**Crop spraying drone: product brief**

**Who needs it and why**
- Contract sprayers and growers with wet, steep or small fields where a tractor cannot go.
- They bring a multirotor spraying drone on a pickup and work from the field track.

**Performance**
- Carries 26 kg of liquid.
- Flies 9 minutes (0.15 h) with a full tank.
- Peak lift at least twice the take-off weight.
- Sprays at least 4 L/min at 3 bar through standard flat fan tips.

**Size and mass**
- In flight: at most 3.2 m over everything that turns.
- On the pickup: within 1.5 x 1.5 x 0.9 m, made ready without tools.
- At most 40 kg with battery and empty tank, for two people to lift.

**Must work with**
- The customers' 14-cell battery: 51.8 V, 28 Ah, 264 x 144 x 110 mm, 9 kg, with a 46 mm handle on one end. Changed without tools.
- The farm's filling hose: opening at least 80 mm wide, with a strainer.

**Duty and environment**
- Spray mist, fertiliser, dust and rinsing with a hose; the electronics stay dry.
- Must be able to land with a full tank on a rough track.
- The spray gear takes a 50 N knock from crop or hand.

**Safety**
- The pilot can stop the motors by radio.
- A person on the ground can cut off the battery by hand.

**Volume, cost and maker**
- 300 a year.
- Works cost at most 5,500 euros without battery.
- Built by a small airframe workshop. No single tool may cost more than 15,000 euros.

---

## What the brief asks of the lift

I budget 31 kg with battery and empty tank. Adding up the pieces with leads and hoses gives nearer 36 kg as an estimate, so I size for 36 + 26 = 62 kg, or 608 N. Twice that is 1,216 N.

The load cases are hover at 62 kg, full thrust on one arm, a landing with a full tank, and a 50 N knock on a nozzle.

## How many rotors

I compare layouts on one drive: a 34 x 11 inch propeller on a motor of 5 N m continuous and 10 N m peak. By estimate it lifts 95 N for 4.0 N m and 225 N for 9.5 N m.

| Layout | Working | Verdict |
|---|---|---|
| Four rotors | 608/4 = 152 N; 4.0 x 152/95 = 6.4 N m | above 5 N m continuous |
| Six rotors | 608/6 = 101 N; 4.3 N m | 85 % of continuous; chosen |
| Eight rotors | with 50 mm tip gaps, 2 x 914/0.765 + 864 = 3,250 mm | over 3.2 m |

The six rotor axes stand 975 mm from the centre. The swept width is 1,950 + 864 = 2,814 mm, and the gap between tips is 975 - 864 = 111 mm.

Hover takes about 6.7 kW at the shafts (6 x 4.3 N m x 260 rad/s). At 79 % efficiency that is 8.5 kW. The pack holds 51.8 x 28 = 1,450 Wh, so 9 minutes use 88 % of it.

## Getting 2.8 m onto a pickup

| Arm | Result |
|---|---|
| Fixed | 2.1 m even with the blades folded; does not fit |
| Folds down | arm's end hangs 655 - 515 - 68 = 72 mm above the floor, and lift turns the arm about its own pivot |
| Folds sideways | stays at arm height, and lift does not turn it about the pivot; chosen |

Each arm folds 460 mm from the centre, by 117 degrees about a vertical pivot. The blades turn in along the arm first. Folded, the aircraft is about 1.27 m across and 0.78 m high. A clip on each hinge holds the neighbouring arm.

## Locking the fold

Full thrust bends the fold with 225 N x 0.515 m = 116 N m. On the pivot's ears alone, 27 mm apart, that would be 4.3 kN along nylon 4.5 mm thick. So the pivot only guides the arm. The outer tube's end is turned to a 10 degree cone and seats in the hinge root. A hand-turned sleeve with an M48 x 3 thread draws a 1.4 degree cone over both hinge halves. An O-ring in the sleeve grips the tube against shaking loose. The nylon of root, leaf and sleeve still has to be worked out for the 116 N m, with fatigue and creep.

## Arms, hub and legs

The inner arm is an aluminium octagon, 42 mm across flats with a 1.5 mm wall. At its clamp it sees 225 x 0.795 = 179 N m; over 2,080 mm³ that is 86 MPa.

The outer tube is 40 mm with a 3 mm wall. At the fold, 116 N m over 3,000 mm³ gives 39 MPa. Carbon tube with a 2 mm wall would save some 50 g an arm. The cost aim decides for phenolic laminate.

The hub is two 3 mm plates 50 mm apart, with a pair of clamps for each arm between them. The power board stands on posts over the lower plate, and the flight electronics sit on top under the canopy.

The legs are 25 mm tube with a 2 mm wall. If the skids slide freely and the tank does not tie the legs, a leg sees about 152 N x 211 mm = 32 N m, or 42 MPa standing. A 2 g landing doubles that to 84 MPa, or makes it 167 if only two legs touch on a rough track. Phenolic tube breaks at roughly 100, so the legs are 6061-T6, which yields at about 240. The four weigh 0.46 kg more than in laminate, under 1 % of the take-off weight. In that two-leg landing the skids, still laminate, see 608 N x 88 mm = 54 N m between tee and foam, or 115 MPa, so they must become aluminium too.

## Drive and blades

The shaft's head passes the lift into the lower of two 6001 bearings: 225 N against a static rating of about 2.4 kN. The controller sits in a tray under the motor.

Each blade pulls an estimated 3.4 kN at 3,700 rpm. Its 10 mm pin is held above and below the eye, so it works in double shear. The blade's eye has about 160 mm² beside the pin, or 21 MPa.

## Where 26 litres and the battery go

The tank hangs between the legs. A pack on top of the hub would still keep within 0.9 m, but it would sit 309 mm higher and raise the empty aircraft's centre of gravity by 9 x 309/36 = 77 mm. On a rough track I want that weight low, so the pack lies in a well in the tank. It slides in from the right between two legs, with 3.5 mm to each leg and 2.3 mm at a cable tie, and two straps hold it.

## Spray circuit

Four 110-03 tips pass 4.7 L/min at 3 bar. They hang on rods under the side and front arms, 282 mm below the arm axis. A bought 60 W diaphragm pump under the tank feeds them through a flowmeter. Hoses run outside the arms and are tied to them.

## Pieces, materials and processes at 300 a year

| Pieces | Material | Process | What it asks of the shape |
|---|---|---|---|
| Hub and battery plates | phenolic laminate | routed | flat |
| Outer tubes, skids, nozzle rods | phenolic laminate | sawn, drilled; outer tubes also turned and notched | plain tube |
| Inner arms, root clamps, tube clamps, legs | aluminium 6061-T6 | extruded, then machined | one section along the length |
| Hinge root, leaf, sleeve; tee halves; blades | PA6-GF30 | injection moulded | draft; hinge threads cut afterwards |
| Canopy, lower shell | ABS | vacuum formed | leaning walls, round edges |
| Tank | HDPE | rotationally moulded | 3 mm wall, large radii |
| Tank spigots | HDPE | turned, spin-welded | round |
| Motor base, bell, adapter, trays | aluminium 6061-T6 | turned, milled | reached from two sides |
| Motor shaft | stainless 420 | turned, hardened, ground | plain journal |
| Seals, collars | foam | die cut | flat |

The canopy is 460 mm long. An injection mould of that size would break the tool limit, so it is formed. Hinge parts are needed 1,800 times a year each, which pays for small moulds.

## Power and leads

The pack's plug on a leg isolates the aircraft. There is no main fuse, because one that blew in flight would drop it. Hover draws 8,500/51.8 = 164 A. The power board splits this among six arm plugs, and the leads run inside the arms with slack for the fold. Pump and flowmeter have an M12 and an M8 plug under the hub, which cannot be crossed.

## Assembly and service

1. Lower clamps, power board, lower shell and leg sockets go on the bottom plate.
2. Each arm is built aside. Its tube is bonded in the shut hinge, so that it cures centred.
3. Arms go into their clamps, and the top plate closes the hub.
4. Legs, brackets and skids follow, then tank, battery, nozzles and canopy. Propellers come last.

Four screws from below and two in the lead hood free a motor; its three leads unplug under the lid. A whole drive slides off its tube with its leads. The tank comes off with pump and plugs.

## Check against the brief

| Target | Verdict |
|---|---|
| 26 kg of liquid | 27.4 L to the brim by estimate; to be tested |
| 9 minutes | 12 % left in the pack by calculation; to be tested |
| Lift twice the weight | 1,350/608 = 2.2 by estimate; to be tested |
| 4 L/min at 3 bar | tips pass 4.7; the pump at that pressure is to be tested |
| 3.2 m in flight | met, 2.81 m |
| 1.5 x 1.5 x 0.9 m, no tools | met, about 1.27 m across and 0.78 m high |
| 40 kg | 31 kg budget, about 36 kg estimated; to be weighed |
| Battery fits, no tools | met in size, with 1 mm to each rail, and by hand: plug and two straps; the buyer has yet to confirm the pack's plug and 510 A at full thrust |
| 80 mm filler with strainer | met, 98 mm at the strainer's mouth and 86 mm at its bottom |
| Dry electronics | foam seals, and sealant round the motor controllers; to be tested. Against fertiliser the drives' bare aluminium must be anodised, and the open motors tried in it |
| Landing with full tank | not met: at 2 g on two legs the aluminium legs hold with 167 MPa, but the skids see 115 and the bottom plate about 470, more than laminate stands; aluminium skids, the plate's reinforcement, the sockets and their screws have to be worked out, then tested |
| 50 N knock | 37 MPa at the rod's hose hole, against roughly 100 at break; the hole's notch effect is still to be added, and bonds to be tested |
| Radio stop, battery cut-off | radio stop met by disarming; the plug cuts off by hand, but inside the ring of propellers, so only once they stand still; whether that is enough is a question to the buyer |
| 5,500 euros | not costed; laminate tubes and formed covers serve it, but parts and hours must be priced before release |
| 15,000 euros a tool | not costed; small moulds and formed covers serve it; quotes are needed, above all for the tank's mould |

Weak spots, all still open:
- Hover at 85 % of continuous torque leaves little for hot days; the windings' temperature has to be calculated for them, and a larger motor chosen if it is too high.
- At the bottom plate a 2 g landing on freely sliding skids makes 2 x 152 N x 232 mm = 71 N m at each leg; if 100 mm of the 3 mm laminate on either side of the socket share that, they see 35 N m over 150 mm³ each, or about 235 MPa, and twice that on two legs. Before release the bottom plate must be reinforced from the leg sockets to the arm clamps, with sockets and screws worked out for 141 N m. The model doesn't have this yet.
- Only about 95 mm is free above the filler cap, so filling is by hose, not by canister; whether the farms' hose ends fit there has to be asked.
- The nylon blades need a spin test, and before it a sum for notch and fatigue at the pin hole, which the 21 MPa leaves out.

design.py (build123d, millimetres) builds the pieces and their assembly, and ends with product, the parts list, where each made piece names the folder of its shop programs. Its other words: bodies: what moves as one, the first standing still; joins: how the copies of a body hold; joints: a tree, each at 0 in the pose drawn; stops: copies that meet at the end of a range; cables: drawn only; order: each copy with the way it comes from, and how far; show: about six seconds of the product at work; carries: the load of its use; yearly: how many are made in a year; spec: the ratings, loads, sizes and flows of such a product; drives: what moves each axis; tools: tool points with their payload; balances: it walks, flies, swims or balances. Part 1 of 4:

FILE: design.py
"""Folding hexacopter for crop spraying. The nose, with the filler, points to +y."""

import functools
import math

from build123d import *


# Layout
ARM_Z = 655  # arm axes above the floor
ROTOR_R = 975  # centre to rotor axis
FOLD_R = 460  # centre to the fold
ARM_ANGLES = [0, 60, 120, 180, 240, 300]
GAP_ANGLES = [a + 30 for a in ARM_ANGLES]  # between the arms
PROP_ANGLES = [42, 24, 18, 42, 1, 46]  # where the blades point, from +x
SPRAY_ARMS = [0, 1, 2, 3]  # the side and front arms carry nozzles
CLEAR = {3: 3.4, 4: 4.5, 5: 5.5, 6: 6.6}  # clearance holes
PITCH = {3: 0.5, 4: 0.7, 5: 0.8, 6: 1.0}
PILOT = 2.3  # pilot hole of the 2.9 tapping screws
LEAD_IN, BUSH_EDGE, THREAD_LEAD = 0.5, 0.3, 2
DRAFT = 1.0
GLUE_GAP = 0.3  # on the diameter, between a tube and what is bonded to it

# Hub, with z from the arm axes
PLATE_T = 3
DECK = 25  # inner faces of the two plates
PLATE_LOBE = [(175, 43), (183, 33)]  # half of the plate's edge at an arm
PLATE_CORNER = 4
BAY_R = 84  # wiring bay in the top plate
POST_R, POST_TAP = 100, 8  # spacer posts
CENTRE_R = 107  # centre plate
CENTRE_T = 2
CENTRE_SLOT = (30, 14, 62)  # length, width and radius of its cable slots
ROOT_FROM, ROOT_TO, ROOT_W = 130, 180, 60  # root clamps
ROOT_GAP = 1  # between the two halves
ROOT_SCREWS = [(x, y) for x in (138, 172) for y in (-25.5, 25.5)]
KEEPER_R = 146  # screw that keeps the arm from pulling out
COVER_POST_R, COVER_POST_H = 173, 10
BOARD_R, BOARD_T, BOARD_POST_R, BOARD_POST_H = 76, 2, 67, 8  # power board, a hexagon
XT90_R, XT90 = 42, (27, 21, 10)  # pins of the board's plugs; length, width and height of one
XT90_PINS, XT90_SOCKET_L = (10.9, 4.5), 16  # spacing and diameter of its pins; grip of the socket on an arm's leads
PIN_L, PIN_RECESS, SHROUD_WALL = 10, 2, 1  # the pins of a power plug end inside its shroud
OUTLET_ANGLES, OUTLET_R = (90, 30), 52  # the board's outlets for pump and power module
SHELL_POST_H = 15
FEED_HOLES, FEED_PADS = [(112, -38), (130, -54)], [(16, 9), (16, -9)]  # plus and minus: through shell and bottom plate beside the pack's way out, and into the board
FEED_PAD_HOLE = 8.5
SENSOR_D, SENSOR_BORE, SENSOR_H = 26, 10, 10  # current sensor round the plus lead
FEED_D, GROMMET_BORE, GROMMET_D, GROMMET_LIP = 12, 8, 16, 2
KEEL_SOCKETS, KEEL_PLAY = [(-40, 100), (40, 100)], 0.2  # for the pump's and the flowmeter's plug; they differ in size, so that they can't be crossed

# Canopy and lower shell
SHELL_T = 2
SEAM = 2  # filled by the seals
FORM_SCATTER = 0.2  # of the formed wall on a slope
SHELL_LOBE = [(184, 45), (196, 37)]  # half of the rim at an arm
END_Y, END_W, END_FLARE = 230, 66, 7  # tail and nose: face, half width, and the angle at which their sides open
WALL_DRAFT = 3
LOBE_BLEND, SHELL_BLEND = 8, 6
LEDGE_Z, CROWN_Z = DECK + PLATE_T + COVER_POST_H + SHELL_T, 85
# A facet is a point, the heading that it faces, and its lean back from upright; each is mirrored to the left.
ENDS = [((0, -END_Y, 0), -90, WALL_DRAFT), ((0, END_Y, 0), 90, WALL_DRAFT), ((END_W, -END_Y, 0), -END_FLARE, WALL_DRAFT), ((END_W, END_Y, 0), END_FLARE, WALL_DRAFT)]
SPINE = ENDS + [((68, -190, 59), -END_FLARE, 52), ((0, 228, 36), 90, 68), ((68, 190, 46), END_FLARE, 55), ((0, 0, CROWN_Z - 7), 0, 90)]
VALLEY = ((0, -228, 48), -112, 62)  # the tail's roof falls to the middle, and notches its face in a V
CROWN = [((124, 0, LEDGE_Z), 0, 14), ((124, -62, LEDGE_Z), -42, 20), ((124, 52, LEDGE_Z), 38, 20), ((116, 0, 72), 0, 78),
         ((0, -84, CROWN_Z), -90, 81), ((0, 40, CROWN_Z), 90, 78), ((0, 160, LEDGE_Z), 90, 14), ((0, 0, CROWN_Z), 0, 90)]
DOME = [((164 * math.cos(math.radians(a)), 164 * math.sin(math.radians(a)), LEDGE_Z), a, 64) for a in (-60, 0, 60)] + [
    ((158 * math.cos(math.radians(a)), 158 * math.sin(math.radians(a)), LEDGE_Z), a, 63) for a in (-90, -30, 30, 90)] + [((0, 0, 64), 0, 90)]
LOBE_Z, FLOOR_Z = -35, -(DECK + PLATE_T + SHELL_POST_H + SHELL_T)  # the lower shell under the lobes, and its keel
CHIN_Z, CHIN_LEAN = -13, 52  # slope under tail and nose
KEEL = ENDS + [((0, -END_Y, -CHIN_Z), -90, CHIN_LEAN), ((0, END_Y, -CHIN_Z), 90, CHIN_LEAN), ((64, 0, -FLOOR_Z), 0, 72), ((0, 0, -FLOOR_Z), 0, 90)]  # upside down
STATUS_D, STATUS_L, STATUS_Z, LAMP_NUT_T = 16, 9, -29, 3
NOTCH, NOTCH_R = 51, 5  # for the arm collars
COLLAR_FROM, COLLAR_TO, COLLAR_SQUEEZE, COLLAR_GRIP = 189, 199, 2, 1
SEAL_W, SEAL_T = 4, 4  # seals and collars are soft enough for the thin shells to squeeze them
RIM_POST_H, RIM_POST_TAP = -LOBE_Z - SHELL_T - DECK - PLATE_T, 3.5  # a post under each arm draws the lower shell's rim onto them
LEG_SEAL_T, LEG_SEAL_W, LEG_SEAL_GRIP = 7, 6.5, 0.5  # foam between shell and bottom plate, round each leg socket
BUNG_T, BUNG_SQUEEZE, BUNG_HOLE, BUNG_SLIT = 8, 1, 9, 2  # foam that shuts each arm; it is slit, and goes round leads that have their plugs on
CONTROLLER, CONTROLLER_PAD = (70, 50, 16), 3  # flight electronics
SIGNAL_PLUG, SIGNAL_PLUG_IN = (7, 4, 8), 5  # width, height and length of its plugs, and the depth of their sockets
GNSS_D, GNSS_H, GNSS_Y = 54, 14, 180  # in the nose, where the supply's field at its compass is 2 microtesla in hover
GNSS_SHELF = (32, 20, 202)  # half widths at root and tip, and reach of the top plate's tongue under it
RECEIVER, RECEIVER_Y, POWER_MODULE, POWER_MODULE_R = (44, 30, 12), -140, (26, 44, 12), 128

# Arms; the hinge's x counts from the fold
ARM_AF, ARM_WALL, ARM_FROM = 42, 1.5, 120  # octagonal inner arm
TUBE_D, TUBE_WALL, TUBE_FROM, TUBE_TO = 40, 3, FOLD_R - 5, ROTOR_R + 33  # 40 is the drives' standard tube; carbon would need a wall of 2
FOLD_ANGLE, FOLD_ASIDE, FOLD_SPARE = 117, 85, 5  # an arm folds right in once its neighbour stands aside
PIVOT_Y = -39
ROOT_AF, ROOT_L, ROOT_PARTING, ROOT_FLOOR = 51, 50, -12, 7
ROOT_END = -0.5
ROOT_SEAT_PLAY, ROOT_SEAT_TAPER = 0.1, 10  # the tube's turned end swings into this bored cone, which with the sleeve takes the rotor's moment off the pivot
ROOT_SEAT_STOCK, NOSE_BORE = 0.3, TUBE_D + 0.8
ROOT_PINS = [-40, -24]  # blunt screws in inserts key the inner arm, and end in its wall
NOSE_L, NOSE_R, NOSE_TAPER, CONE_FROM = 60, 25.1, 1.4, 26  # the cone that the sleeve draws shut
NOSE_MITRE = 14  # the nose's end gives way to the neighbour's folded tube
ROOT_EAR_T, ROOT_EAR_Z, ROOT_EAR_R = 4.5, 16, 11
LEAF_EAR_T, LEAF_EAR_Z, LEAF_EAR_R = 4.5, 11.3, 10  # the unlocked arm hangs on them with 12 N m, and a hand on the motor adds 21
LEAF_EAR_W, LEAF_EAR_BLEND, LEAF_WEB = 28, 1.2, 2.5  # where their sloping edge ends inside the shell, the blend at their root, and the web that ties them
LEAF_L, LEAF_PIN = 83, 13
KEY_HOLE, KEY_INSERT = 3.1, (4, 4)  # in arm and tube; diameter and length of the M3 inserts in root and leaf
PIVOT_D = 8  # bush of the fold
LOCK_THREAD, LOCK_PITCH = 48, 3  # cut after moulding
LOCK_TURNS, LOCK_OFF_TURNS = 10.5, 11  # until the arm is free, and until the sleeve lies on the bare tube
LOCK_FROM = NOSE_L + 3
LOCK_GRIP = 0.04  # on the diameter: drawn up by hand, the sleeve stops by wedging on the cone
LOCK_TAKE_UP = 6  # thread that is left for scatter and wear, which closes the cone by 0.3
SLEEVE_FROM, SLEEVE_TO, SLEEVE_D, SLEEVE_RIBS = CONE_FROM + LOCK_TAKE_UP, 96, 58, 18
SLEEVE_LIP, SLEEVE_LIP_BORE = LEAF_L + LOCK_TAKE_UP + 0.5, TUBE_D + 0.6
SLEEVE_RING, RING_GROOVE_D, RING_GROOVE_W = (39.5, 2.5), 44.2, 3.3  # an O-ring in the lip grips the tube, so that the sleeve can't shake loose
RING_X = (SLEEVE_LIP + SLEEVE_TO) / 2
CLIP_T, CLIP_FOOT, CLIP_JAW, CLIP_LIP = 8, 16, 9, 4  # it lets go at 40 to 80 N; its stalk is as long as the folded arm needs

# Drive, with x from the rotor axis and z from the arm axis
CLAMP_FROM, CLAMP_TO, CLAMP_D = -68, 52, 46
CLAMP_CORE, CLAMP_BORE = 39.2, TUBE_D + 0.1  # as extruded, and as bored to the shoulder on which the tube stops
PAD_W, PAD_Z = 36, 25
LUG_W, LUG_TOP, LUG_Z, SLIT = 20, -25, -38, 2
LUG_RAMP, LUG_SCREWS, LUG_SCREW_Z = 16, (-46, -12, 28), -31
LUG_NOTCH_X, LUG_NOTCH = 38, 6
SIDE_SLOTS, SIDE_SLOT = (-44, 22), (16, 5)
SIDE_HOLES = (-28, 2)  # the first takes the set screw that keys the tube
LENS_SCREW_X = 44
WINDOW_X, WINDOW = 23, (22, 20)  # cable way from the tube into the tray
TUBE_PORT_X, TUBE_PORT_D = 21, 18  # a notch that is open to the tube's end, so that the drive slides on and off with its leads and their plug
TRAY_FROM, TRAY_TO, TRAY_W, TRAY_H, TRAY_WALL, TRAY_FLOOR, TRAY_R = -95, 48, 61, 21, 2, 2.5, 6
TRAY_TAP = 13
TRAY_SCREWS = [(x, y) for x in (-59, 40) for y in (-12, 12)]
LID_T = 1.5
LID_Z = PAD_Z + TRAY_H
BASE_Z = LID_Z + LID_T
BASE_SCREWS = [(x, y) for x in (-15, 15) for y in (-27, 27)]  # from below, beside the clamp, so that the motor comes off whole
HOOD_L, HOOD_W, HOOD_H, HOOD_ROOF, HOOD_WAY = 27, 48, 10, 2, 18
TONGUE_TO, TONGUE_W, TONGUE_H, TONGUE_WAY = -51, 17, 6.4, (14, 5.2)  # it holds the phase leads down under the rotor
HOOD_SCREWS = [(-87, -19), (-87, 19)]
LID_WINDOW_X, LID_WINDOW = -82, (18, 18)
ESC_FROM, ESC_TO, ESC_W, ESC_H = -54, 35, 32, 15
BULLET, BULLET_GRIP, BULLET_YS, BULLET_Z = (4, 10), (6, 12), (-7, 0, 7), 32.5  # diameter and length of the phase plugs' pins and grips, and their places
# Motor, with z from its foot
FLANGE_D, FLANGE_T, TOWER_D, TOWER_H, STATOR_Z = 70, 6, 36, 32, 9
BEARING = (12, 28, 8)  # 6001
BEARING_Z, SHAFT_D, SHAFT_HEAD, SHAFT_TAP = (4, 24), 12.006, 16, 13  # the journal is ground to k5
SEAT_FITS = (-0.01, 0.02)  # on the diameter: the lower bearing is pressed in and takes the lift, the upper one floats on a spring
PRELOAD_SPRING = (27.6, 23, 0.3, 1.4)  # outside, bore, sheet and working height
STATOR_D, STATOR_H, STATOR_SLOTS, MAGNETS = 102, 20, 36, 40
MOTOR_D, BAND_WALL, BAND_FROM, BAND_TO, BAND_PRESS = 113, 2, 8, 34, 0.08  # the band is pressed onto an unbroken spigot
BELL_FOOT, BELL_RIM, BELL_TOP, BELL_FLAT_D, BELL_CEILING, BELL_INSIDE = 29.5, 40, 46, 52, 37.5, 51.5
BELL_SEAT, BELL_SEAT_D, BELL_VENTS, VENT_W, VENT_Z, VENT_R = 41, 19, 12, 14, 36.5, 46.5
BELL_HUB_D, BELL_RECESS = 16.5, (26, 42, 40.3)  # inner and outer radius, and ceiling
PILOT_D = 23  # centres the propeller adapter

# Propeller, 34 x 11 inches
PROP_R, PROP_PITCH, CAMBER, BLADE_PIVOT = 432, 279, 0.06, 34  # about 95 N for 4.0 N m at 2400 rpm, and 225 N for 9.5 N m at 3700
ADAPTER_T, ADAPTER_D, ADAPTER_POST, TOP_PLATE_T = 7, 50, 9, 4
EYE_D, EYE_T, SHANK_W, SHANK_T = 30, 10, 29.6, 9.6  # a blade pulls 3.4 kN at 3700 rpm
FLUTES, FLUTE_W, FLUTE_WEB, FLUTE_HUB, FLUTE_TO = (3.3, 10), 3, 4, 7.5, 125  # they core the root along the pull and fade out, so that no step lies across it
BLADE_PIN, PIN_HEAD, PIN_HEAD_T, PIN_TAP = 10, 14, 1.5, 13  # the pin sits in both plates and takes the pull in double shear
PIN_PRESS, PIN_PLAY, PIN_PROUD = 0.02, 0.05, 0.1  # in the adapter, in the top plate, and over it
WASHER_T, SHIM_T = 1.5, 0.5  # thrust washers, and the steel shim on which the wave washer bears
WAVE_WASHER = (16, 10.2, 0.2, 0.8)  # outside, bore, sheet and working height; it is 1.23 high when free
ADAPTER_GAP = EYE_T + 2 * WASHER_T + SHIM_T + WAVE_WASHER[3]
ADAPTER_POSTS = [(x * (BLADE_PIVOT - SHANK_W / 2 - ADAPTER_POST / 2), y * 12) for x in (-1, 1) for y in (-1, 1)]  # they stop the blades at 90 degrees
BLADE = [  # radius, leading edge, trailing edge, thickness, share of the pitch angle, rise
    *((r, SHANK_W / 2, -SHANK_W / 2, SHANK_T, 0, 0) for r in (BLADE_PIVOT, 52)), (66, 15, -15.5, 8.8, 0.05, 0), (88, 17, -21, 6.8, 0.45, 0), (115, 25, -37, 5.6, 0.85, 0),
    (150, 31, -48, 5.0, 1, -1), (190, 32, -47, 4.7, 1, -2), (240, 30, -43, 4.2, 1, -3), (300, 26, -38, 3.6, 1, -5),
    (360, 20, -32, 3.0, 1, -7), (405, 11, -27, 2.3, 1, -9), (PROP_R, -4, -22, 1.6, 1, -10)]

# Lamp in the end of the tube clamp
LENS_D, LENS_IN, LENS_OUT, LENS_T, LAMP_D, LAMP_T = 44, 14, 16, 2.4, 38, 1.6

# Landing gear
TRACK, LEG_Y, LEG_LEAN = 355, 88, 21  # half the track; legs fore and aft of the centre
LEG_D, LEG_WALL, LEG_FROM = 25, 2, 13
SKID_D, SKID_WALL, SKID_L = 20, 2, 576
FOAM_D, FOAM_WALL, FOAM_L = 46, 13.5, 170
SKID_Z = FOAM_D / 2
LEG_SPAN = (ARM_Z - DECK - PLATE_T - SKID_Z) / math.cos(math.radians(LEG_LEAN))  # skid axis to bottom plate
SOCKET_D, SOCKET_L, SOCKET_BORE, SOCKET_DRILL, SOCKET_PIN, SOCKET_TAP = 32, 58, 36, 22, 14, 11
SOCKET_SCREWS = [(9 * math.cos(math.radians(a)), 9 * math.sin(math.radians(a))) for a in (0, 120, 240)]
LEG_TO = LEG_SPAN - SOCKET_L + SOCKET_BORE
TEE_WALL, TEE_L, TEE_H, TEE_FLANGE, TEE_GAP = 3, 54, 50, 4, 0.6
TEE_SCREW, TEE_BOSS_D, TEE_BOSS_H = (-20, 20), 6.5, 9
TEE_BOLT_X, TEE_SEAT_D, TEE_SEAT_Z = 20, 8, 14  # two bolts go through the skid; nothing hangs under it, so that the foam has 10 to give
BRACKET_T, BRACKET_W, BRACKET_TAB, BRACKET_LUG, BRACKET_SLIT, BRACKET_SCREW_Y = 12, 33, 18, 16, 3, 23
BRACKET_BORE, SEAT_BORE = LEG_D + 0.1, LEG_D + 0.2  # they slide on before their screws are drawn
SEAT_Z, SEAT_H, PLUG, PLUG_PINS, PLUG_AT = 545, 14, (22, 42, 34), (20, 12), (186, -52, 524)  # main plug on the right tail leg
MAIN_SOCKET_L, LATCH_W, LATCH_T, LATCH_HOOK = 20, 12, 1.5, 1.2  # the pack's half has the recessed contacts and a thumb latch

# Tank, with z from its parting line
TANK_Z, TANK_WALL, TANK_ROUND, TANK_BLEND = 345, 3, 14, 2
TANK_TOP = 127
TANK_FRONT = [(143, TANK_TOP), (184, 0), (180, -50), (152, -112), (106, -163), (36, -192)]  # half of the outline from the tail
TANK_SIDE = [(-140, TANK_TOP), (-214, 88), (-217, 0), (-214, -66), (-96, -188), (-10, -192), (40, -130), (268, 16), (268, 62), (112, TANK_TOP)]
TANK_PLAN = [(132, -230), (200, -108), (200, 92), (40, 290)]
PANEL = (134, -34, 102, -227)  # raised field on the tail: width, bottom, top, y of its face
CHEEK = [(76, -4), (127, -4), (132, 30), (116, 76), (76, 76)]  # pads beside it
CHEEK_Y = -221
BEAD_Z, BEAD_X, BEAD_R, BEAD_H = (-16, -31), (84, 116), 10, 2.5  # two beads under each pad
WELL_W, WELL_END, WELL_Z = 160, -123, 22  # battery well, open to the right; behind its end wall the air passes from the tail to the filler
DRAIN_AT, DRAIN_D, DRAIN_TAPER = (0, 40), 20, 7  # a cone, hollow in the mould, props the well's floor and drains it
NECK_Y, NECK_D, NECK_Z, NECK_THREAD, NECK_H, NECK_PITCH = 186, 132, 146, 120, 18, 3
SUMP_Y, SUMP_D, SUMP_Z, SUMP_THREAD, SUMP_H, SUMP_PITCH = -50, 70, -222, 40, 16, 3
NECK_MOUTH, NECK_BORE, SUMP_MOUTH, SUMP_BORE = 112, 106, 25, 19  # the threaded spigots are spin-welded into the mouths
EAR_X, EAR_W, EAR_TOP, EAR_BOTTOM, EAR_BOLT = 211, 44, 14, -22, 193
EAR_SLEEVE_D, EAR_HOLE = 10, 11.1  # steel sleeves take the bolts' clamping force off the ears
PUMP_Y, PUMP_PAD, PUMP_Z = 140, (96, 100), -94  # pad for the pump
PUMP_SCREWS = [(x, PUMP_Y + y) for x in (-30, 30) for y in (-28, 32)]
SPARE_HOLES = [(x, y, z) for x in (-40, 40) for y, z in ((-194, -87), (-130, -153))]  # for a height radar
INSERT_D, INSERT_L = 5, 8
INSERT_FLOAT = 7  # length of the slots, and diameter of the holes, over the inserts, whose places scatter with the tank's shrinkage
CAP_T, CAP_SKIRT, VENT_D = 3.5, 18.5, 6
STRAINER_LEDGE, STRAINER_SEAT, STRAINER_H = 2, 3, 60  # width and depth of its ledge in the filler
GASKET_T, FILLER_SQUEEZE, OUTLET_SQUEEZE, OUTLET_GASKET_BORE = 1.6, 0.9, 0.4, 30  # gaskets as squeezed; a hand shuts both caps
OUTLET_D, OUTLET_PITCH = 13.16, 1.337  # G1/4
OUTLET_WALL, OUTLET_FLOOR, OUTLET_SKIRT = 5, 8, 16.5
STRAP_W, STRAP_T, STRAP_Y = 20, 2, -112  # the strap over the tank's tail
ANCHOR_T, ANCHOR_X, ANCHOR_BAR, ANCHOR_SLOT = 2, 181, 5, (4, 22)  # its ends are sewn round two steel anchors

# Battery, with z from the tank's parting line; it slides in from the right, between the legs
BATTERY, BATTERY_FROM = (264, 144, 110), -116
HANDLE, HANDLE_GRIP = (46, 22, 106), (34, 88)  # reach, width and height of the bail on its end, and the opening for a gloved hand
RAIL, RAIL_T, RAIL_HOLE, RAIL_PLAY = 20, 2, 12, 1  # two angles guide it, and a third stops it
RAIL_X, RAIL_L, RAIL_HOLES, STOP_L, STOP_HOLES = 30, 276, (-120, 0, 120), 50, (-14, 14)
RAIL_Y, STOP_X = BATTERY[1] / 2 + RAIL_PLAY + RAIL_T, BATTERY_FROM - RAIL_T
WELL_SCREWS = [(RAIL_X + x, side * (RAIL_Y - RAIL_HOLE)) for side in (-1, 1) for x in RAIL_HOLES] + [(STOP_X + RAIL_HOLE, y) for y in STOP_HOLES]
BATTERY_PLATE_T, BATTERY_WINDOW = 5, (64, 40)
BATTERY_TO, BATTERY_Z = BATTERY_FROM + BATTERY[0], WELL_Z + RAIL_T + BATTERY_PLATE_T
WELL_WASHER, RECESS_D, RECESS_DEPTH = (12, 4.3, 1), 15, 3.5  # ISO 7093 M4; it floats in its recess, and the pack slides clear over the heads
PACK_STRAP_Y, PACK_STRAP_T, PACK_STRAP_SLOT = 38, 1.5, (8, 28)  # two straps run round pack and plate

# Spray heads, with z from the underside of the tube clamp
NOZZLE_X = 8
HEAD_D, HEAD_T, HEAD_L, HEAD_TAP = 38, 4, 20, 8
HEAD_SCREWS = [(-13.5, -5.5), (13.5, 5.5)]
ROD_D, ROD_WALL, ROD_L, ROD_PORT, ROD_PORT_D = 20, 2, 156, 56, 10
ROD_SPIGOT_R = ROD_D / 2 - ROD_WALL - GLUE_GAP / 2
HOLDER_D, HOLDER_CUP, HOLDER_L = 23, 14, 9  # it is bonded over the rod's end
STEM_D, STEM_PITCH, STEM_L, STEM_NUT = 14, 1, 12, (17, 2.5)  # the nozzle's own thread, and the nut that locks it as it is aimed
NOZZLE_H, NOZZLE_CAP_H, VALVE_Z = 40, 32, -17
UNION_AT, UNION_SLOPE = (-44, 0, -32), 35  # hose union beside the rod
TIES = (330, 740)  # cable ties for the hose, on the inner arm and on the tube
HOSE_D = 6
TWIST_STEP, TWIST_R, TWIST_TIGHT, BRAID_D = 22, 9, 2.8, 12  # a quarter turn of the leads inside the arms, loose and tight; their braid at the fold
PUMP_PORT, SPLITTER_AT = (45, -28), (160, 116, 500)
PUMP_FROM, PUMP_TO, PUMP_H, PUMP_INLET, PUMP_OUTLET = -72, 68, 70, 50, 45  # the pump's ends and height, and the reach of its ports
# Pump's M12 and flowmeter's M8 connector, IEC 61076-2; the tank comes off with both plugs
PANEL_SOCKETS = [(12, 9, 16, 1.5, 15, 20, 4), (8, 7, 10, 0.75, 12, 13, 3)]  # thread and its depth; thread, pitch and length of the tail; flange and its thickness
PANEL_NUTS = [(19, 3), (12, 2.5)]
ANGLED_PLUGS = [(12, 8.5, 20, 14, 19, 26, 29), (8, 6.5, 10, 11, 12.5, 19, 24)]  # thread and its length; ring and its length; body, height of the bend, and arm
LEG_TIE = 480  # along the front legs, for the two cables

UP = (Align.CENTER, Align.CENTER, Align.MIN)
DOWN = (Align.CENTER, Align.CENTER, Align.MAX)


def tan(degrees):
    return math.tan(math.radians(degrees))


def turned(point, degrees):
    """A point of the plan, turned about the origin."""
    c, s = math.cos(math.radians(degrees)), math.sin(math.radians(degrees))
    return (point[0] * c - point[1] * s, point[0] * s + point[1] * c)


def round_arms(points, angles=ARM_ANGLES):
    """The points, repeated at every arm."""
    return [turned(p, a) for a in angles for p in points]


def lobed(half):
    """A six-lobed outline from half of one lobe."""
    return round_arms([(x, -y) for x, y in half] + half[::-1])


def mirrored(half):
    """An outline from its right half."""
    return half + [(-x, y) for x, y in half[::-1]]


def outline(points, inset=0, blend=0):
    """A flat face through the points, set in and with its corners blended."""
    area = sum(a[0] * b[1] - a[1] * b[0] for a, b in zip(points, points[1:] + points[:1]))
    points = points if area > 0 else points[::-1]
    corners = []
    for a, b, c in zip(points[-1:] + points, points, points[1:] + points[:1]):
        u, v = (Vector(b) - Vector(a)).normalized(), (Vector(c) - Vector(b)).normalized()
        corners.append(Vector(b) + Vector(-u.Y - v.Y, u.X + v.X) * (inset / (1 + u.dot(v))))
    face = Face(Wire.make_polygon(corners))
    return face.fillet_2d(blend, face.vertices()) if blend else face


def octagon(flats):
    return [turned((flats / 2, flats / 2 * tan(22.5)), 45 * k) for k in range(8)]


def leg_x(z):
    """Where the right legs' axes pass a height."""
    return TRACK - (z - SKID_Z) * tan(LEG_LEAN)


def turn_profile(points, axis=Axis.Z):
    """A solid of revolution through (radius, height) points."""
    with BuildPart(mode=Mode.PRIVATE) as body:
        with BuildSketch(Plane.XZ if axis == Axis.Z else Plane.XY):
            add(outline(points if axis == Axis.Z else [(h, r) for r, h in points]))
        revolve(axis=axis)
    return body.part


def solid_profile(points):
    """A turned solid whose ends are flat to the axis."""
    return turn_profile([(0, points[0][1]), *points, (0, points[-1][1])])


def rod(start, way, d, length):
    """A round bar or hole from a point, along a direction."""
    return Solid.make_cylinder(d / 2, length, Plane(origin=start, z_dir=way))


def stack(sections):
    """A solid with straight walls through the faces."""
    return Solid.make_loft([face.outer_wire() for face in sections], ruled=True)


LEG_TOPS = [(side * leg_x(ARM_Z - DECK - PLATE_T), y) for side in (1, -1) for y in (-LEG_Y, LEG_Y)]
LEG_SCREWS = [(x + math.copysign(1, x) * u, y + math.copysign(1, x) * v) for x, y in LEG_TOPS for u, v in SOCKET_SCREWS]
LEG_SEAL_Z = (LOBE_Z + SHELL_T - DECK - PLATE_T) / 2
GROMMETS = [(x, y, LOBE_Z) for x, y in FEED_HOLES]
KEEL_HOLES = [(place, socket[2] + KEEL_PLAY) for place, socket in zip(KEEL_SOCKETS, PANEL_SOCKETS)]
BRACKET_Z = TANK_Z + EAR_TOP
BRACKET_KEY = (BRACKET_Z + BRACKET_T / 2 - SKID_Z) / math.cos(math.radians(LEG_LEAN))  # hole in the leg that sets a bracket's height and angle
BRACKET_BOLT, BRACKET_MIDDLE = EAR_BOLT - leg_x(BRACKET_Z), -BRACKET_T / 2 * tan(LEG_LEAN)


# ---------------------------------------------------------------- covers

def faceted(facets, inset, valley=None):
    """A body cut by its facets, with blended edges. A valley's facet holds for its own side only."""
    with BuildPart(mode=Mode.PRIVATE) as body:
        with Locations((0, 0, -20)):
            Box(600, 600, 200, align=UP)
        for ((x, y, z), heading, lean), side in [(facet, side) for facet in facets for side in (1, -1)] + [(valley, 1)] * bool(valley):
            u, v = turned((math.cos(math.radians(lean)), 0), heading)
            split(bisect_by=Plane((side * x, y, z), z_dir=(side * u, v, math.sin(math.radians(lean)))).offset(-inset), keep=Keep.BOTTOM)
        fillet([edge for edge in body.edges() if edge.center().Z > -19], SHELL_BLEND - inset)
        if valley:
            split(bisect_by=Plane.YZ)
            mirror(about=Plane.YZ)
    return body.part


def lobed_body(height, inset):
    """The six-lobed wall with its flat ledge."""
    with BuildPart(mode=Mode.PRIVATE) as body:
        grow = 20 * tan(WALL_DRAFT)
        extrude(Pos(0, 0, -20) * outline(lobed(SHELL_LOBE), inset - grow, LOBE_BLEND + grow - inset), amount=20 + height - inset, taper=WALL_DRAFT)
        fillet(body.faces().sort_by(Axis.Z)[-1].edges(), SHELL_BLEND - 1 - inset)
    return body.part


@functools.cache
def canopy_body(inset):
    """The canopy's outside, or with an inset the tool that it is formed over."""
    with BuildPart(mode=Mode.PRIVATE) as body:
        add([lobed_body(LEDGE_Z, inset), faceted(SPINE, inset, VALLEY)])
        split(bisect_by=Plane.XY.offset(-8))
        add([faceted(facets, inset).split(Plane.XY.offset(LEDGE_Z - 6)) for facets in (DOME, CROWN)])
    return body.part


@functools.cache
def shell_body(inset):
    """The lower shell's outside, or with an inset the tool that it is formed over."""
    with BuildPart(mode=Mode.PRIVATE) as body:
        add(lobed_body(-LOBE_Z, inset))
        add(faceted(KEEL, inset))
        split(bisect_by=Plane.XY.offset(-8))
    return body.part.mirror(Plane.XY)


def arm_notches():
    """The openings for the six arm collars."""
    with BuildPart(mode=Mode.PRIVATE) as notches:
        for angle in ARM_ANGLES:
            with BuildSketch(Plane(Rot(0, 0, angle) * Plane.YZ.offset(COLLAR_FROM).location)):
                RectangleRounded(NOTCH, NOTCH, NOTCH_R)
            extrude(amount=COLLAR_TO - COLLAR_FROM)
    return notches.part


def make_canopy():
    with BuildPart() as canopy:
        add(canopy_body(0))
        split(bisect_by=Plane.XY.offset(SEAM / 2))
        add(canopy_body(SHELL_T), mode=Mode.SUBTRACT)
        add(arm_notches(), mode=Mode.SUBTRACT)
        with Locations(Plane.XY.offset(LEDGE_Z)), PolarLocations(COVER_POST_R, 6):
            Hole(CLEAR[3] / 2, 2 * SHELL_T)
    return canopy.part


def status_lamp_plane():
    """The status lamp's seat on the slope under the tail."""
    return Plane((0, (CHIN_Z - STATUS_Z) * tan(CHIN_LEAN) - END_Y, STATUS_Z), x_dir=(1, 0, 0), z_dir=(0, -1, -tan(CHIN_LEAN)))


def leg_openings():
    """Centre, length and width of the holes for the leg sockets."""
    return [((math.copysign(leg_x(ARM_Z + LOBE_Z + 1), x), y), SOCKET_D + 6, SOCKET_D + 2) for x, y in LEG_TOPS]


def make_lower_shell():
    with BuildPart() as shell:
        add(shell_body(0))
        split(bisect_by=Plane.XY.offset(-SEAM / 2), keep=Keep.BOTTOM)
        add(shell_body(SHELL_T), mode=Mode.SUBTRACT)
        add(arm_notches(), mode=Mode.SUBTRACT)
        with BuildSketch():
            for centre, length, width in leg_openings():
                with Locations(centre):
                    SlotOverall(length, width)
            with Locations(*FEED_HOLES):
                Circle(FEED_D / 2)
            for centre, d in KEEL_HOLES:
                with Locations(centre):
                    Circle(d / 2)
            with PolarLocations(BOARD_POST_R, 6, 30):
                Circle(CLEAR[3] / 2)
            with PolarLocations(COVER_POST_R, 6):
                Circle(CLEAR[3] / 2)
        extrude(amount=FLOOR_Z - 1, mode=Mode.SUBTRACT)
        with Locations(status_lamp_plane()):
            Hole(STATUS_D / 2 + 0.25, 2 * SHELL_T)
    return shell.part


# ---------------------------------------------------------------- tank

def pad(sections, blend):
    """A raised field through the faces, with all its edges blended."""
    block = stack(sections)
    return block.fillet(blend, block.edges())


def well_body(inset):
    """The battery well"""
    plan = [(WELL_END, -WELL_W / 2), (EAR_X + 40, -WELL_W / 2), (EAR_X + 40, WELL_W / 2), (WELL_END, WELL_W / 2)]
    well = stack([Pos(0, 0, z) * outline(plan, -inset - (z - WELL_Z) * tan(DRAFT)) for z in (WELL_Z - inset, TANK_TOP + 20)])
    return well.fillet(5 + inset, well.edges())


def drain_body(inset):
    """Two cones, one on each half of the mould, that meet in the parting."""
    r = DRAIN_D / 2 + inset
    return Pos(DRAIN_AT) * solid_profile([(r - SUMP_Z * tan(DRAIN_TAPER), SUMP_Z), (r, 0), (r + 2 * WELL_Z * tan(DRAFT), 2 * WELL_Z)])


def bead_body(x, z, inset):
    """A bead with round ends on the tail's lower slope."""
    (y0, z0), (y1, z1) = TANK_SIDE[2:4]
    y = y0 + (y1 - y0) * (z - z0) / (z1 - z0) + BEAD_R - BEAD_H
    with BuildPart(mode=Mode.PRIVATE) as bead:
        with BuildSketch(Plane.XZ.offset(-y)):
            with Locations((x, z)):
                SlotCenterToCenter(BEAD_X[1] - BEAD_X[0], 2 * (BEAD_R - inset))
            split(bisect_by=Plane.XZ.offset(-z))
        revolve(axis=Axis((x, y, z), (1, 0, 0)))
    return bead.part


def neck_body(d, z, root, inset):
    """A round neck, up or down from its root."""
    neck = rod((0, 0, root), (0, 0, z - root), d - 2 * inset, abs(z - root) - inset)
    return neck.fillet(6 - inset, neck.edges().filter_by(GeomType.CIRCLE))


@functools.cache
def tank_body(inset):
    """The tank's outside as moulded, or with an inset the room for the liquid."""
    with BuildPart() as body:
        # faceted body from its three outlines
        with BuildSketch(Plane.XZ):
            add(outline(mirrored(TANK_FRONT), inset))
        extrude(amount=400, both=True)
        with BuildSketch(Plane.YZ):
            add(outline(TANK_SIDE, inset))
        extrude(amount=400, both=True, mode=Mode.INTERSECT)
        with BuildSketch():
            add(outline(mirrored(TANK_PLAN), inset))
        extrude(amount=400, both=True, mode=Mode.INTERSECT)
        fillet(body.edges(), TANK_ROUND - inset)
        # raised field and cheeks on the tail
        width, bottom, top, face = PANEL
        fields = ((mirrored([(width / 2 - 4, bottom), (width / 2 - 3, top)]), face), (CHEEK, CHEEK_Y), ([(-x, z) for x, z in CHEEK], CHEEK_Y))
        fields = [pad([Plane.XZ.offset(-y - inset - deep) * outline(points, inset - flare) for deep, flare in ((0, 0), (62, 3))], 7 - inset) for points, y in fields]
        # four ears
        ear = [(150, EAR_TOP), (EAR_X, EAR_TOP), (EAR_X, EAR_BOTTOM), (150, EAR_BOTTOM)]
        ears = [pad([Plane.XZ.offset(-y + end * (EAR_W / 2 - inset)) * outline([(side * x, z) for x, z in ear], inset) for end in (-1, 1)], 7 - inset)
                for side in (-1, 1) for y in (-LEG_Y, LEG_Y)]
        # pad for the pump
        half_w, half_l = PUMP_PAD[0] / 2, PUMP_PAD[1] / 2
        pump_pad = pad([Pos(0, PUMP_Y, PUMP_Z + inset + rise) * outline(mirrored([(half_w, -half_l), (half_w, half_l)]), inset - flare)
                        for rise, flare in ((0, 0), (100, 4))], 7 - inset)
        # filler neck and sump
        necks = [Pos(0, NECK_Y) * neck_body(NECK_D, NECK_Z, 50, inset), Pos(0, SUMP_Y) * neck_body(SUMP_D, SUMP_Z, -150, inset)]
        for features in (fields[:1], fields[1:] + ears + necks + [pump_pad]):
            add(features)
            fillet(body.edges(Select.NEW), TANK_BLEND + inset)
        add([bead_body(side * sum(BEAD_X) / 2, z, inset) for side in (1, -1) for z in BEAD_Z])
        # battery well and its drain
        for hollow, blend in ((well_body(inset), 7), (drain_body(inset), 5)):
            add(hollow, mode=Mode.SUBTRACT)
            fillet(body.edges(Select.NEW), blend - inset)
        # holes that pins in the mould leave; the wall runs round them
        pins = [rod((x, y, EAR_BOTTOM - 5), (0, 0, 1), EAR_HOLE + 2 * inset, EAR_TOP - EAR_BOTTOM + 10) for x in (-EAR_BOLT, EAR_BOLT) for y in (-LEG_Y, LEG_Y)]
        for places, way in (([(x, y, PUMP_Z) for x, y in PUMP_SCREWS] + SPARE_HOLES, 1), ([(x, y, WELL_Z) for x, y in WELL_SCREWS], -1)):
            for x, y, z in places:
                pin = rod((x, y, z - 12 * way), (0, 0, way), INSERT_D + 2 * inset, 14 + INSERT_L + inset)
                pins.append(pin.fillet(2 + inset, pin.edges().sort_by(Axis.Z, reverse=way < 0)[-1:]))
        add(pins, mode=Mode.SUBTRACT)
        if inset:
            fillet(body.edges(Select.NEW), inset / 2)
    return body.part


def make_tank():
    with BuildPart() as tank:
        add(tank_body(0))
        add(tank_body(TANK_WALL), mode=Mode.SUBTRACT)
        # the two mouths
        add([rod((0, NECK_Y, NECK_Z), (0, 0, -1), NECK_MOUTH, 2 * TANK_WALL), rod((0, SUMP_Y, SUMP_Z), (0, 0, 1), SUMP_MOUTH, 2 * TANK_WALL)], mode=Mode.SUBTRACT)
    return tank.part


def spigot_bore(height, bore, ledge):
    """From the top down, over the strainer's ledge if it has one."""
    step = [(bore / 2, height - STRAINER_SEAT), (bore / 2 - ledge, height - STRAINER_SEAT)] if ledge else []
    return [(bore / 2, height), *step, (bore / 2 - ledge, -TANK_WALL)]


def make_spigot(thread, height, mouth, bore, ledge=0):
    """A threaded neck. Its shoulder lies on z = 0, and its pilot in the tank's mouth."""
    r, pilot = thread / 2, mouth / 2 - 0.1
    with BuildPart() as spigot:
        add(turn_profile([(pilot, -TANK_WALL), (pilot, 0), (r, 0), (r, height - THREAD_LEAD), (r - THREAD_LEAD, height), *spigot_bore(height, bore, ledge)]))
    return spigot.part


def make_filler_spigot():
    return make_spigot(NECK_THREAD, NECK_H, NECK_MOUTH, NECK_BORE, STRAINER_LEDGE)


def make_sump_spigot():
    return make_spigot(SUMP_THREAD, SUMP_H, SUMP_MOUTH, SUMP_BORE)


def filler_cap_room(moulded=False):
    """The cap's thread, or as moulded the stock for it, and the vent valve's seat in its middle."""
    r, core = NECK_THREAD / 2, NECK_THREAD / 2 - 0.6 * NECK_PITCH
    side = [(core + 0.1, -CAP_SKIRT), (core - 0.1, 0)] if moulded else [(r + 1, -CAP_SKIRT), (r, 1 - CAP_SKIRT), (r, 0)]
    return solid_profile(side + [(VENT_D / 2, 0), (VENT_D / 2, CAP_T)])


def make_filler_cap(moulded=False):
    """Its floor's inside lies on z = 0."""
    r, skirt = NECK_THREAD / 2 + CAP_T, CAP_SKIRT
    with BuildPart() as cap:
        add(solid_profile([(r - 2, CAP_T), (r - 0.4, CAP_T - 1.6), (r, -skirt)]))
        # grip ribs
        with BuildSketch(Plane.XY.offset(-skirt)):
            with PolarLocations(r, 24):
                Rectangle(3.4, 3)
        extrude(amount=skirt, taper=DRAFT)
        add(filler_cap_room(moulded), mode=Mode.SUBTRACT)
    return cap.part


def make_outlet_cap():
    outside, skirt, floor = SUMP_THREAD + 2 * OUTLET_WALL, OUTLET_SKIRT, OUTLET_FLOOR
    with BuildPart() as cap:
        add(turn_profile([(OUTLET_D / 2, -floor), (outside / 2 - 1, -floor), (outside / 2, 1 - floor), (outside / 2, skirt), (SUMP_THREAD / 2 + 1, skirt),
                          (SUMP_THREAD / 2, skirt - 1), (SUMP_THREAD / 2, 0), (OUTLET_D / 2, 0)]))  # G1/4 port
    return cap.part


def make_ring(outside, inside, thickness):
    with BuildPart() as ring:
        with BuildSketch():
            Circle(outside / 2)
            Circle(inside / 2, mode=Mode.SUBTRACT)
        extrude(amount=thickness)
    return ring.part


def make_filler_gasket():
    return make_ring(NECK_THREAD + 0.6, NECK_BORE, GASKET_T + FILLER_SQUEEZE)


def make_outlet_gasket():
    return make_ring(SUMP_THREAD - 0.4, OUTLET_GASKET_BORE, GASKET_T + OUTLET_SQUEEZE)


# ---------------------------------------------------------------- propeller

def blade_stations(count=30):
    """The blade's rows, closer toward the root, on smooth curves through the given ones."""
    rates = [[(v - u) / (b[0] - a[0]) for u, v in zip(a, b)] for a, b in zip(BLADE, BLADE[1:])]
    slopes = [rates[0], *([2 * p * q / (p + q) if p * q > 0 else 0 for p, q in zip(a, b)] for a, b in zip(rates, rates[1:])), rates[-1]]
    rows = []
    for i in range(count):
        r = BLADE[0][0] + (PROP_R - BLADE[0][0]) * (i / (count - 1)) ** 1.3
        k = max(j for j, row in enumerate(BLADE[:-1]) if row[0] <= r)
        h = BLADE[k + 1][0] - BLADE[k][0]
        t = (r - BLADE[k][0]) / h
        rows.append([(1 + 2 * t) * (1 - t) ** 2 * a + t * (1 - t) ** 2 * h * p + t * t * (3 - 2 * t) * b + t * t * (t - 1) * h * q
                     for a, b, p, q in zip(BLADE[k], BLADE[k + 1], slopes[k], slopes[k + 1])])
    return rows


def camber_line(row, y):
    """The height of a station's middle line, so far ahead of the pivot."""
    r, lead, trail, _, share, rise = row
    t = (lead - y) / (lead - trail)
    return rise + y * share * PROP_PITCH / (2 * math.pi * r) + share * 4 * CAMBER * (lead - trail) * t * (1 - t)


def blade_lines(hand):
    """For each station of the blade its upper and lower line, from the leading to the trailing edge. hand: 1 turns anticlockwise."""
    stations = []
    for row in blade_stations():
        r, lead, trail, thickness, share, _ = row
        lines, foil = [], min(2 * share, 1)  # the full shank flows into the aerofoil
        for side in (1, -1):
            points = []
            for k in range(11):
                c, s = turned((1, 0), 18 * k)
                reach = (abs(c) ** (3 - foil) + abs(s) ** (3 - foil)) ** (-1 / (3 - foil))
                t = (1 - reach * c) / 2
                y = lead + (trail - lead) * t
                half = thickness / 2 * reach * s * (1 + 0.5 * foil * (1 - 2 * t))
                points.append((r - BLADE_PIVOT, hand * y, camber_line(row, y) + side * half))
            ends = [Vector(0, 0, side * thickness * 0.16), Vector(0, hand * (trail - lead) * 0.005, -side * thickness * 0.12)]
            lines.append(Edge.make_spline(points, ends, parameters=list(range(11)), scale=False))
        stations.append(lines)
    return stations


def blade_eye():
    """The round boss on the blade's shank, on which the thrust washers bear."""
    r, rim = EYE_D / 2, EYE_D / 2 - EYE_T / 2 * tan(DRAFT)
    return solid_profile([(rim, -EYE_T / 2), (r, 0), (rim, EYE_T / 2)])


def root_cores(hand, side):
    """The pin and the ribs on that half of the mould. The outer two ribs run on round the pin."""
    rows, high = [row for row in blade_stations() if row[0] < FLUTE_TO], EYE_T / 2
    groove = lambda y, z: [(y + u * (FLUTE_W / 2 + v * tan(3)), z + side * v) for u, v in ((-1, 0), (1, 0), (1, high), (-1, high))]
    with BuildPart(mode=Mode.PRIVATE) as cores:
        add(turn_profile(groove(FLUTES[1], side * FLUTE_WEB / 2)).split(Plane.YZ, Keep.BOTTOM))
        for y in (*FLUTES, *(-y for y in FLUTES)):
            floors = [(row[0] - BLADE_PIVOT, camber_line(row, y) + side * (FLUTE_WEB if row is not rows[-1] else row[3] + 1.5) / 2) for row in rows]
            add(stack([across(x) * outline(groove(hand * y, z)) for x, z in floors]))
        add(solid_profile([(FLUTE_HUB, 0), (FLUTE_HUB - EYE_T * tan(3), side * EYE_T)]), mode=Mode.SUBTRACT)
        add(rod((0, 0, 0), (0, 0, side), BLADE_PIN + 0.3, high + 1))
    return cores.part


def make_blade(hand):
    """Blades are paired by their moment about the pin, and each rotor is balanced with them"""
    with BuildPart() as blade:
        add(blade_eye())
        add(Solid.make_loft([Wire(lines) for lines in blade_lines(hand)]), clean=False)
        add([root_cores(hand, side) for side in (1, -1)], mode=Mode.SUBTRACT, clean=False)
    return blade.part


def make_anticlockwise_blade():
    return make_blade(1)


def make_clockwise_blade():
    return make_blade(-1)


# ---------------------------------------------------------------- folding hinge

def across(x):
    """The plane across the arm at x, with y and z as its axes."""
    return Plane.YZ.offset(x)


def split_plane():
    """Where the half shells of root and leaf meet; its lean is the draft of both."""
    return Plane((0, 0, 0), z_dir=(-tan(DRAFT), 1, 0))


def ear_pair(plan, z, t, parting):
    """Two ears with that plan, z off the arm's axis and t thick, drafted both ways from the parting."""
    with BuildPart(mode=Mode.PRIVATE) as ears:
        with BuildSketch():
            add(plan)
        extrude(amount=40, both=True)
        with BuildSketch(Plane.XZ):
            for side in (1, -1):
                thin = 40 * tan(DRAFT * 0.6)
                add(outline([(parting + x, side * h) for x, h in ((-40, z + thin), (0, z), (40, z + thin), (40, z + t - thin), (0, z + t), (-40, z + t - thin))]))
        extrude(amount=60, both=True, mode=Mode.INTERSECT)
    return ears.part


def root_room():
    """The socket for the inner arm, and the cable way through its floor."""
    floor, bore = ROOT_END - ROOT_FLOOR, TUBE_D / 2 - TUBE_WALL
    socket = stack([across(x) * outline(octagon(ARM_AF + GLUE_GAP), (x - floor) * tan(DRAFT * 0.55)) for x in (-ROOT_L - 1, floor)])
    way = turn_profile([(0, floor - 1), (bore + 0.2, floor - 1), (bore, tube_seat()[0][1]), (0, tube_seat()[0][1])], Axis.X)
    return socket + way


def tube_cone(x, play=0):
    """Radius and place of a point on the tube's turned end."""
    return (TUBE_D / 2 + x * tan(ROOT_SEAT_TAPER) + play, x)


def tube_seat(stock=0):
    """The seat for the tube's end, from its floor to its mouth."""
    return [tube_cone(x, ROOT_SEAT_PLAY / 2 - stock) for x in (TUBE_FROM - FOLD_R - 0.5, ROOT_END)]


def lock_cone(x, play=0):
    """Radius and place of a point on the half shells: drafted up to CONE_FROM, then the cone that the sleeve draws shut."""
    return (NOSE_R - (x - CONE_FROM) * tan(NOSE_TAPER if x > CONE_FROM else DRAFT * 0.55) + play, x)

def make_hinge_root(moulded=False):
    tip, web, seat = PIVOT_Y - ROOT_EAR_R - 1, -LEAF_EAR_R - 0.3, tube_seat(ROOT_SEAT_STOCK * moulded)
    with BuildPart() as root:
        # collar over the inner arm, and the ring round the tube's seat
        add(stack([across(x) * outline(octagon(ROOT_AF), abs(x - ROOT_PARTING) * tan(DRAFT * 0.55), 6) for x in (-ROOT_L, ROOT_PARTING, seat[0][1])]))
        add(turn_profile([(0, seat[0][1]), lock_cone(seat[0][1]), lock_cone(ROOT_END), (0, ROOT_END)], Axis.X))
        # fork
        with BuildSketch(mode=Mode.PRIVATE) as plan:
            Polygon((-36, -8), (ROOT_PARTING, tip), (0, PIVOT_Y - ROOT_EAR_R), (0, PIVOT_Y + ROOT_EAR_R), (ROOT_END - 1, PIVOT_Y + ROOT_EAR_R + 1), (ROOT_END - 1, -8), align=None)
            with Locations((0, PIVOT_Y)):
                Circle(ROOT_EAR_R)
        add(ear_pair(plan.sketch, ROOT_EAR_Z, ROOT_EAR_T, ROOT_PARTING))
        # web that ties the fork's ears
        with BuildSketch():
            Polygon((web, -14), (web, tip + 0.3), (ROOT_PARTING, tip), (ROOT_PARTING - 0.5, tip + 1), (ROOT_PARTING - 0.5, -14), align=None)
        extrude(amount=ROOT_EAR_Z + 1, both=True)
        add(root_room(), mode=Mode.SUBTRACT)
        add(turn_profile([(0, seat[0][1]), *seat, (0, ROOT_END)], Axis.X), mode=Mode.SUBTRACT)
        # cored where the ears meet the ring
        add([Solid.make_cone(1.2, 1.35, ROOT_FLOOR, Plane((seat[0][1] - 1, *turned((NOSE_R - 1.6, 0), a)), z_dir=(1, 0, 0))) for a in (135, 225)], mode=Mode.SUBTRACT)
        # half-round nose, which the sleeve draws against the leaf's half shell
        nose = turn_profile([(NOSE_BORE / 2, ROOT_END), lock_cone(ROOT_END), lock_cone(CONE_FROM), lock_cone(NOSE_L - 1), lock_cone(NOSE_L, -0.8),
                             (NOSE_BORE / 2 + (NOSE_L - ROOT_END) * tan(DRAFT * 0.55), NOSE_L)], Axis.X)
        add(nose.split(split_plane(), Keep.TOP).split(Plane((NOSE_L, 0, 0), z_dir=(1, tan(NOSE_MITRE), 0)), Keep.BOTTOM))
        if not moulded:
            add(rod((0, PIVOT_Y, -30), (0, 0, 1), 6.1, 60), mode=Mode.SUBTRACT)
            for x in ROOT_PINS:
                add(rod((x, -30, 0), (0, 1, 0), KEY_INSERT[0], 60), mode=Mode.SUBTRACT)
    return root.part


def leaf_room():
    """The leaf's bore, and the side on which the root's nose lies."""
    r = (TUBE_D + GLUE_GAP) / 2
    bore = turn_profile([(0, -1), (r + (LEAF_L + 1) * tan(DRAFT * 0.55), -1), (r, LEAF_L), (0, LEAF_L)], Axis.X)
    return bore + Solid.make_box(NOSE_L + 1.5, 80, 80, Plane((-1, -40, -40))).split(split_plane(), Keep.TOP)


def make_hinge_leaf(moulded=False):
    r = LOCK_THREAD / 2
    collar = [(r + 0.02, LEAF_L)] if moulded else [(r, NOSE_L + 1.5), (r, LEAF_L - 1), (r - 1, LEAF_L)]
    with BuildPart() as leaf:
        # cone and threaded collar
        add(turn_profile([(0, 0), lock_cone(0), lock_cone(CONE_FROM), lock_cone(NOSE_L + 1.5), *collar, (0, LEAF_L)], Axis.X))
        # two ears, which widen toward their root; they clear the root's web, so that the neighbour's clip stops the arm
        heel, toe = (turned((-LEAF_EAR_R, -along), FOLD_ANGLE + FOLD_SPARE) for along in (0, 14))
        with BuildSketch(mode=Mode.PRIVATE) as plan:
            Polygon((0, -10), (0, PIVOT_Y), (heel[0], PIVOT_Y + heel[1]), (toe[0], PIVOT_Y + toe[1]), (LEAF_EAR_W, -10), align=None)
            with Locations((0, PIVOT_Y)):
                Circle(LEAF_EAR_R)
        add(ear_pair(plan.sketch, LEAF_EAR_Z, LEAF_EAR_T, 0))
        fillet([edge for edge in leaf.edges(Select.NEW) if edge.center().X > 1], LEAF_EAR_BLEND)
        # web between them, up to the bush
        with BuildSketch():
            Polygon((0, -10), (0, PIVOT_Y + PIVOT_D / 2 + 1), (LEAF_WEB, PIVOT_Y + PIVOT_D / 2 + 1.1), (LEAF_WEB, -10), align=None)
        extrude(amount=LEAF_EAR_Z + 1, both=True)
        add(leaf_room(), mode=Mode.SUBTRACT)
        if not moulded:
            add(rod((0, PIVOT_Y, -30), (0, 0, 1), PIVOT_D + 0.1, 60), mode=Mode.SUBTRACT)
            add(rod((LEAF_PIN, 0, 0), (0, -1, 0), KEY_INSERT[0], 30), mode=Mode.SUBTRACT)
    return leaf.part


def sleeve_bore(thread_r):
    """From the mouth: a lead-in, the cone over both half shells, room for the leaf's thread, the sleeve's own, and the lip."""
    start, cone, clear = LOCK_FROM + LOCK_TAKE_UP, lock_cone(NOSE_L - 1, -LOCK_GRIP / 2), LOCK_THREAD / 2
    return [lock_cone(SLEEVE_FROM, 0.8), lock_cone(SLEEVE_FROM + 1, -LOCK_GRIP / 2), cone, (cone[0], start), (thread_r, start + 0.5 + clear - thread_r), (thread_r, SLEEVE_LIP),
            (SLEEVE_LIP_BORE / 2, SLEEVE_LIP), (SLEEVE_LIP_BORE / 2, SLEEVE_TO)]


def sleeve_room(moulded=False):
    """The sleeve's inside, or as moulded with stock for the lathe."""
    bore = sleeve_bore(LOCK_THREAD / 2)
    if moulded:
        bore = [(r - 0.15 - max(x - NOSE_L + 1, 0) * tan(DRAFT * 0.6), x) for r, x in sleeve_bore(LOCK_THREAD / 2 - 0.54 * LOCK_PITCH)]
    return turn_profile([(0, SLEEVE_FROM), *bore, (0, SLEEVE_TO)], Axis.X)


def make_lock_sleeve(moulded=False):
    r, waist = SLEEVE_D / 2, LOCK_FROM + LOCK_TAKE_UP
    outside = [(r - step - (x - SLEEVE_FROM) * tan(DRAFT * 0.6), x) for step, x in ((0, SLEEVE_FROM), (0, waist - 3), (1.2, waist + 1), (1.2, SLEEVE_LIP - 2), (4.6, SLEEVE_TO))]
    with BuildPart() as sleeve:
        add(turn_profile([(0, SLEEVE_FROM), *outside, (0, SLEEVE_TO)], Axis.X))
        # grip ribs
        with BuildSketch(across(SLEEVE_FROM)):
            with PolarLocations(r - 0.5, SLEEVE_RIBS):
                Rectangle(3.4, 3.4)
        extrude(amount=waist - 4 - SLEEVE_FROM, taper=DRAFT)
        add(sleeve_room(moulded), mode=Mode.SUBTRACT)
        if not moulded:
            add(rod((RING_X - RING_GROOVE_W / 2, 0, 0), (1, 0, 0), RING_GROOVE_D, RING_GROOVE_W), mode=Mode.SUBTRACT)
    return sleeve.part


def clip_line():
    """In the plan: the clip's knee, where its foot ends, and the point on the axis of the folded neighbour's tube where the clip holds it."""
    knee = Vector(ROOT_PINS[1] + 22, ROOT_AF / 2 + CLIP_T / 2)
    start = Vector(turned((0, -PIVOT_Y), -FOLD_ANGLE)) + Vector(FOLD_R, PIVOT_Y)
    start, along = Vector(turned((start.X, start.Y), 60)) - Vector(FOLD_R, 0), Vector(turned((1, 0), 60 - FOLD_ANGLE))
    return knee, start + along * (knee - start).dot(along)


def clip_plan(back=0):
    """The clip seen from above: its foot on the root, and its blade square to the folded tube. With back, all that lies behind it."""
    knee, centre = clip_line()
    way = (centre - knee).normalized()
    side, tip = Vector(-way.Y, way.X) * CLIP_T / 2, centre + way * 34
    mitre = Vector(-CLIP_T / 2 * tan((FOLD_ANGLE - 90 + 6) / 2), CLIP_T / 2)
    heel = ROOT_PINS[0] - 6 - back
    inner = [(heel, ROOT_AF / 2), tuple(knee - mitre)[:2], tuple(tip - side)[:2]]
    if back:
        return outline(inner + [(tip.X + back, tip.Y), (tip.X + back, -back), (heel, -back)])
    return outline(inner + [tuple(tip + side)[:2], tuple(knee + mitre)[:2], (heel, ROOT_AF / 2 + CLIP_T)])


def make_transport_clip():
    knee, centre = clip_line()
    way = (centre - knee).normalized()
    r, x = TUBE_D / 2, centre.X
    reach = r * way.X + CLIP_T / 2 * way.Y
    with BuildPart() as clip:
        # foot, stalk and C
        with BuildSketch(Plane.XZ):
            half = [(ROOT_PINS[0] - 6, CLIP_FOOT / 2), (knee.X + 2, CLIP_FOOT / 2), (x - 18, r + CLIP_JAW), (x + 20, r + CLIP_JAW)]
            add(outline(half + [(u, -z) for u, z in half[::-1]], blend=2))
            with Locations((x, 0)):
                Ellipse(reach, r, mode=Mode.SUBTRACT)
            mouth = [(x, r), (x + 6, r), (x + 13, r - CLIP_LIP), (x + 21, r + 2)]  # lips with a lead-in
            add(outline(mouth + [(u, -z) for u, z in mouth[::-1]]), mode=Mode.SUBTRACT)
            with Locations(*[(pin, 0) for pin in ROOT_PINS]):
                Circle(1.6, mode=Mode.SUBTRACT)
        extrude(amount=-100)
        with BuildSketch():
            add(clip_plan())
        extrude(amount=40, both=True, mode=Mode.INTERSECT)
    return clip.part


def make_fold_bush():
    return make_bush(PIVOT_D, 6.1, 2 * ROOT_EAR_Z)


def blade_bush_profile():
    """From the head, under the adapter, to the end that takes the bolt's washer."""
    r, top = (BLADE_PIN + PIN_PRESS) / 2, ADAPTER_T + ADAPTER_GAP + TOP_PLATE_T + PIN_PROUD
    return [(PIN_HEAD / 2, 0), (PIN_HEAD / 2, PIN_HEAD_T), (r, PIN_HEAD_T), (r, top - BUSH_EDGE), (r - BUSH_EDGE, top)]


def make_blade_bush():
    with BuildPart() as pin:
        add(solid_profile(blade_bush_profile()))
        with Locations(pin.faces().sort_by(Axis.Z)[-1]):
            Hole(3, PIN_TAP)  # M6
    return pin.part


def make_tank_sleeve():
    return make_bush(EAR_SLEEVE_D, 5.3, EAR_TOP - EAR_BOTTOM)


def make_bearing_spacer():
    return make_bush(16, BEARING[0] + 0.1, BEARING_Z[1] - BEARING_Z[0] - BEARING[2])


def make_bush(outside, bore, length):
    with BuildPart() as bush:
        Cylinder(outside / 2, length, align=UP)
        chamfer(bush.edges().filter_by(GeomType.CIRCLE), BUSH_EDGE)
        Hole(bore / 2)
    return bush.part


def make_inner_arm():
    with BuildPart() as arm:
        with BuildSketch(across(ARM_FROM)):
            add(outline(octagon(ARM_AF), blend=1))
            add(outline(octagon(ARM_AF), ARM_WALL, 1), mode=Mode.SUBTRACT)
        extrude(amount=FOLD_R + ROOT_END - ROOT_FLOOR - ARM_FROM)
        add(rod((KEEPER_R, 0, 0), (0, 0, 1), 4.2, ARM_AF), mode=Mode.SUBTRACT)
        add([rod((FOLD_R + x, -ARM_AF, 0), (0, 1, 0), KEY_HOLE, 2 * ARM_AF) for x in ROOT_PINS], mode=Mode.SUBTRACT)
    return arm.part
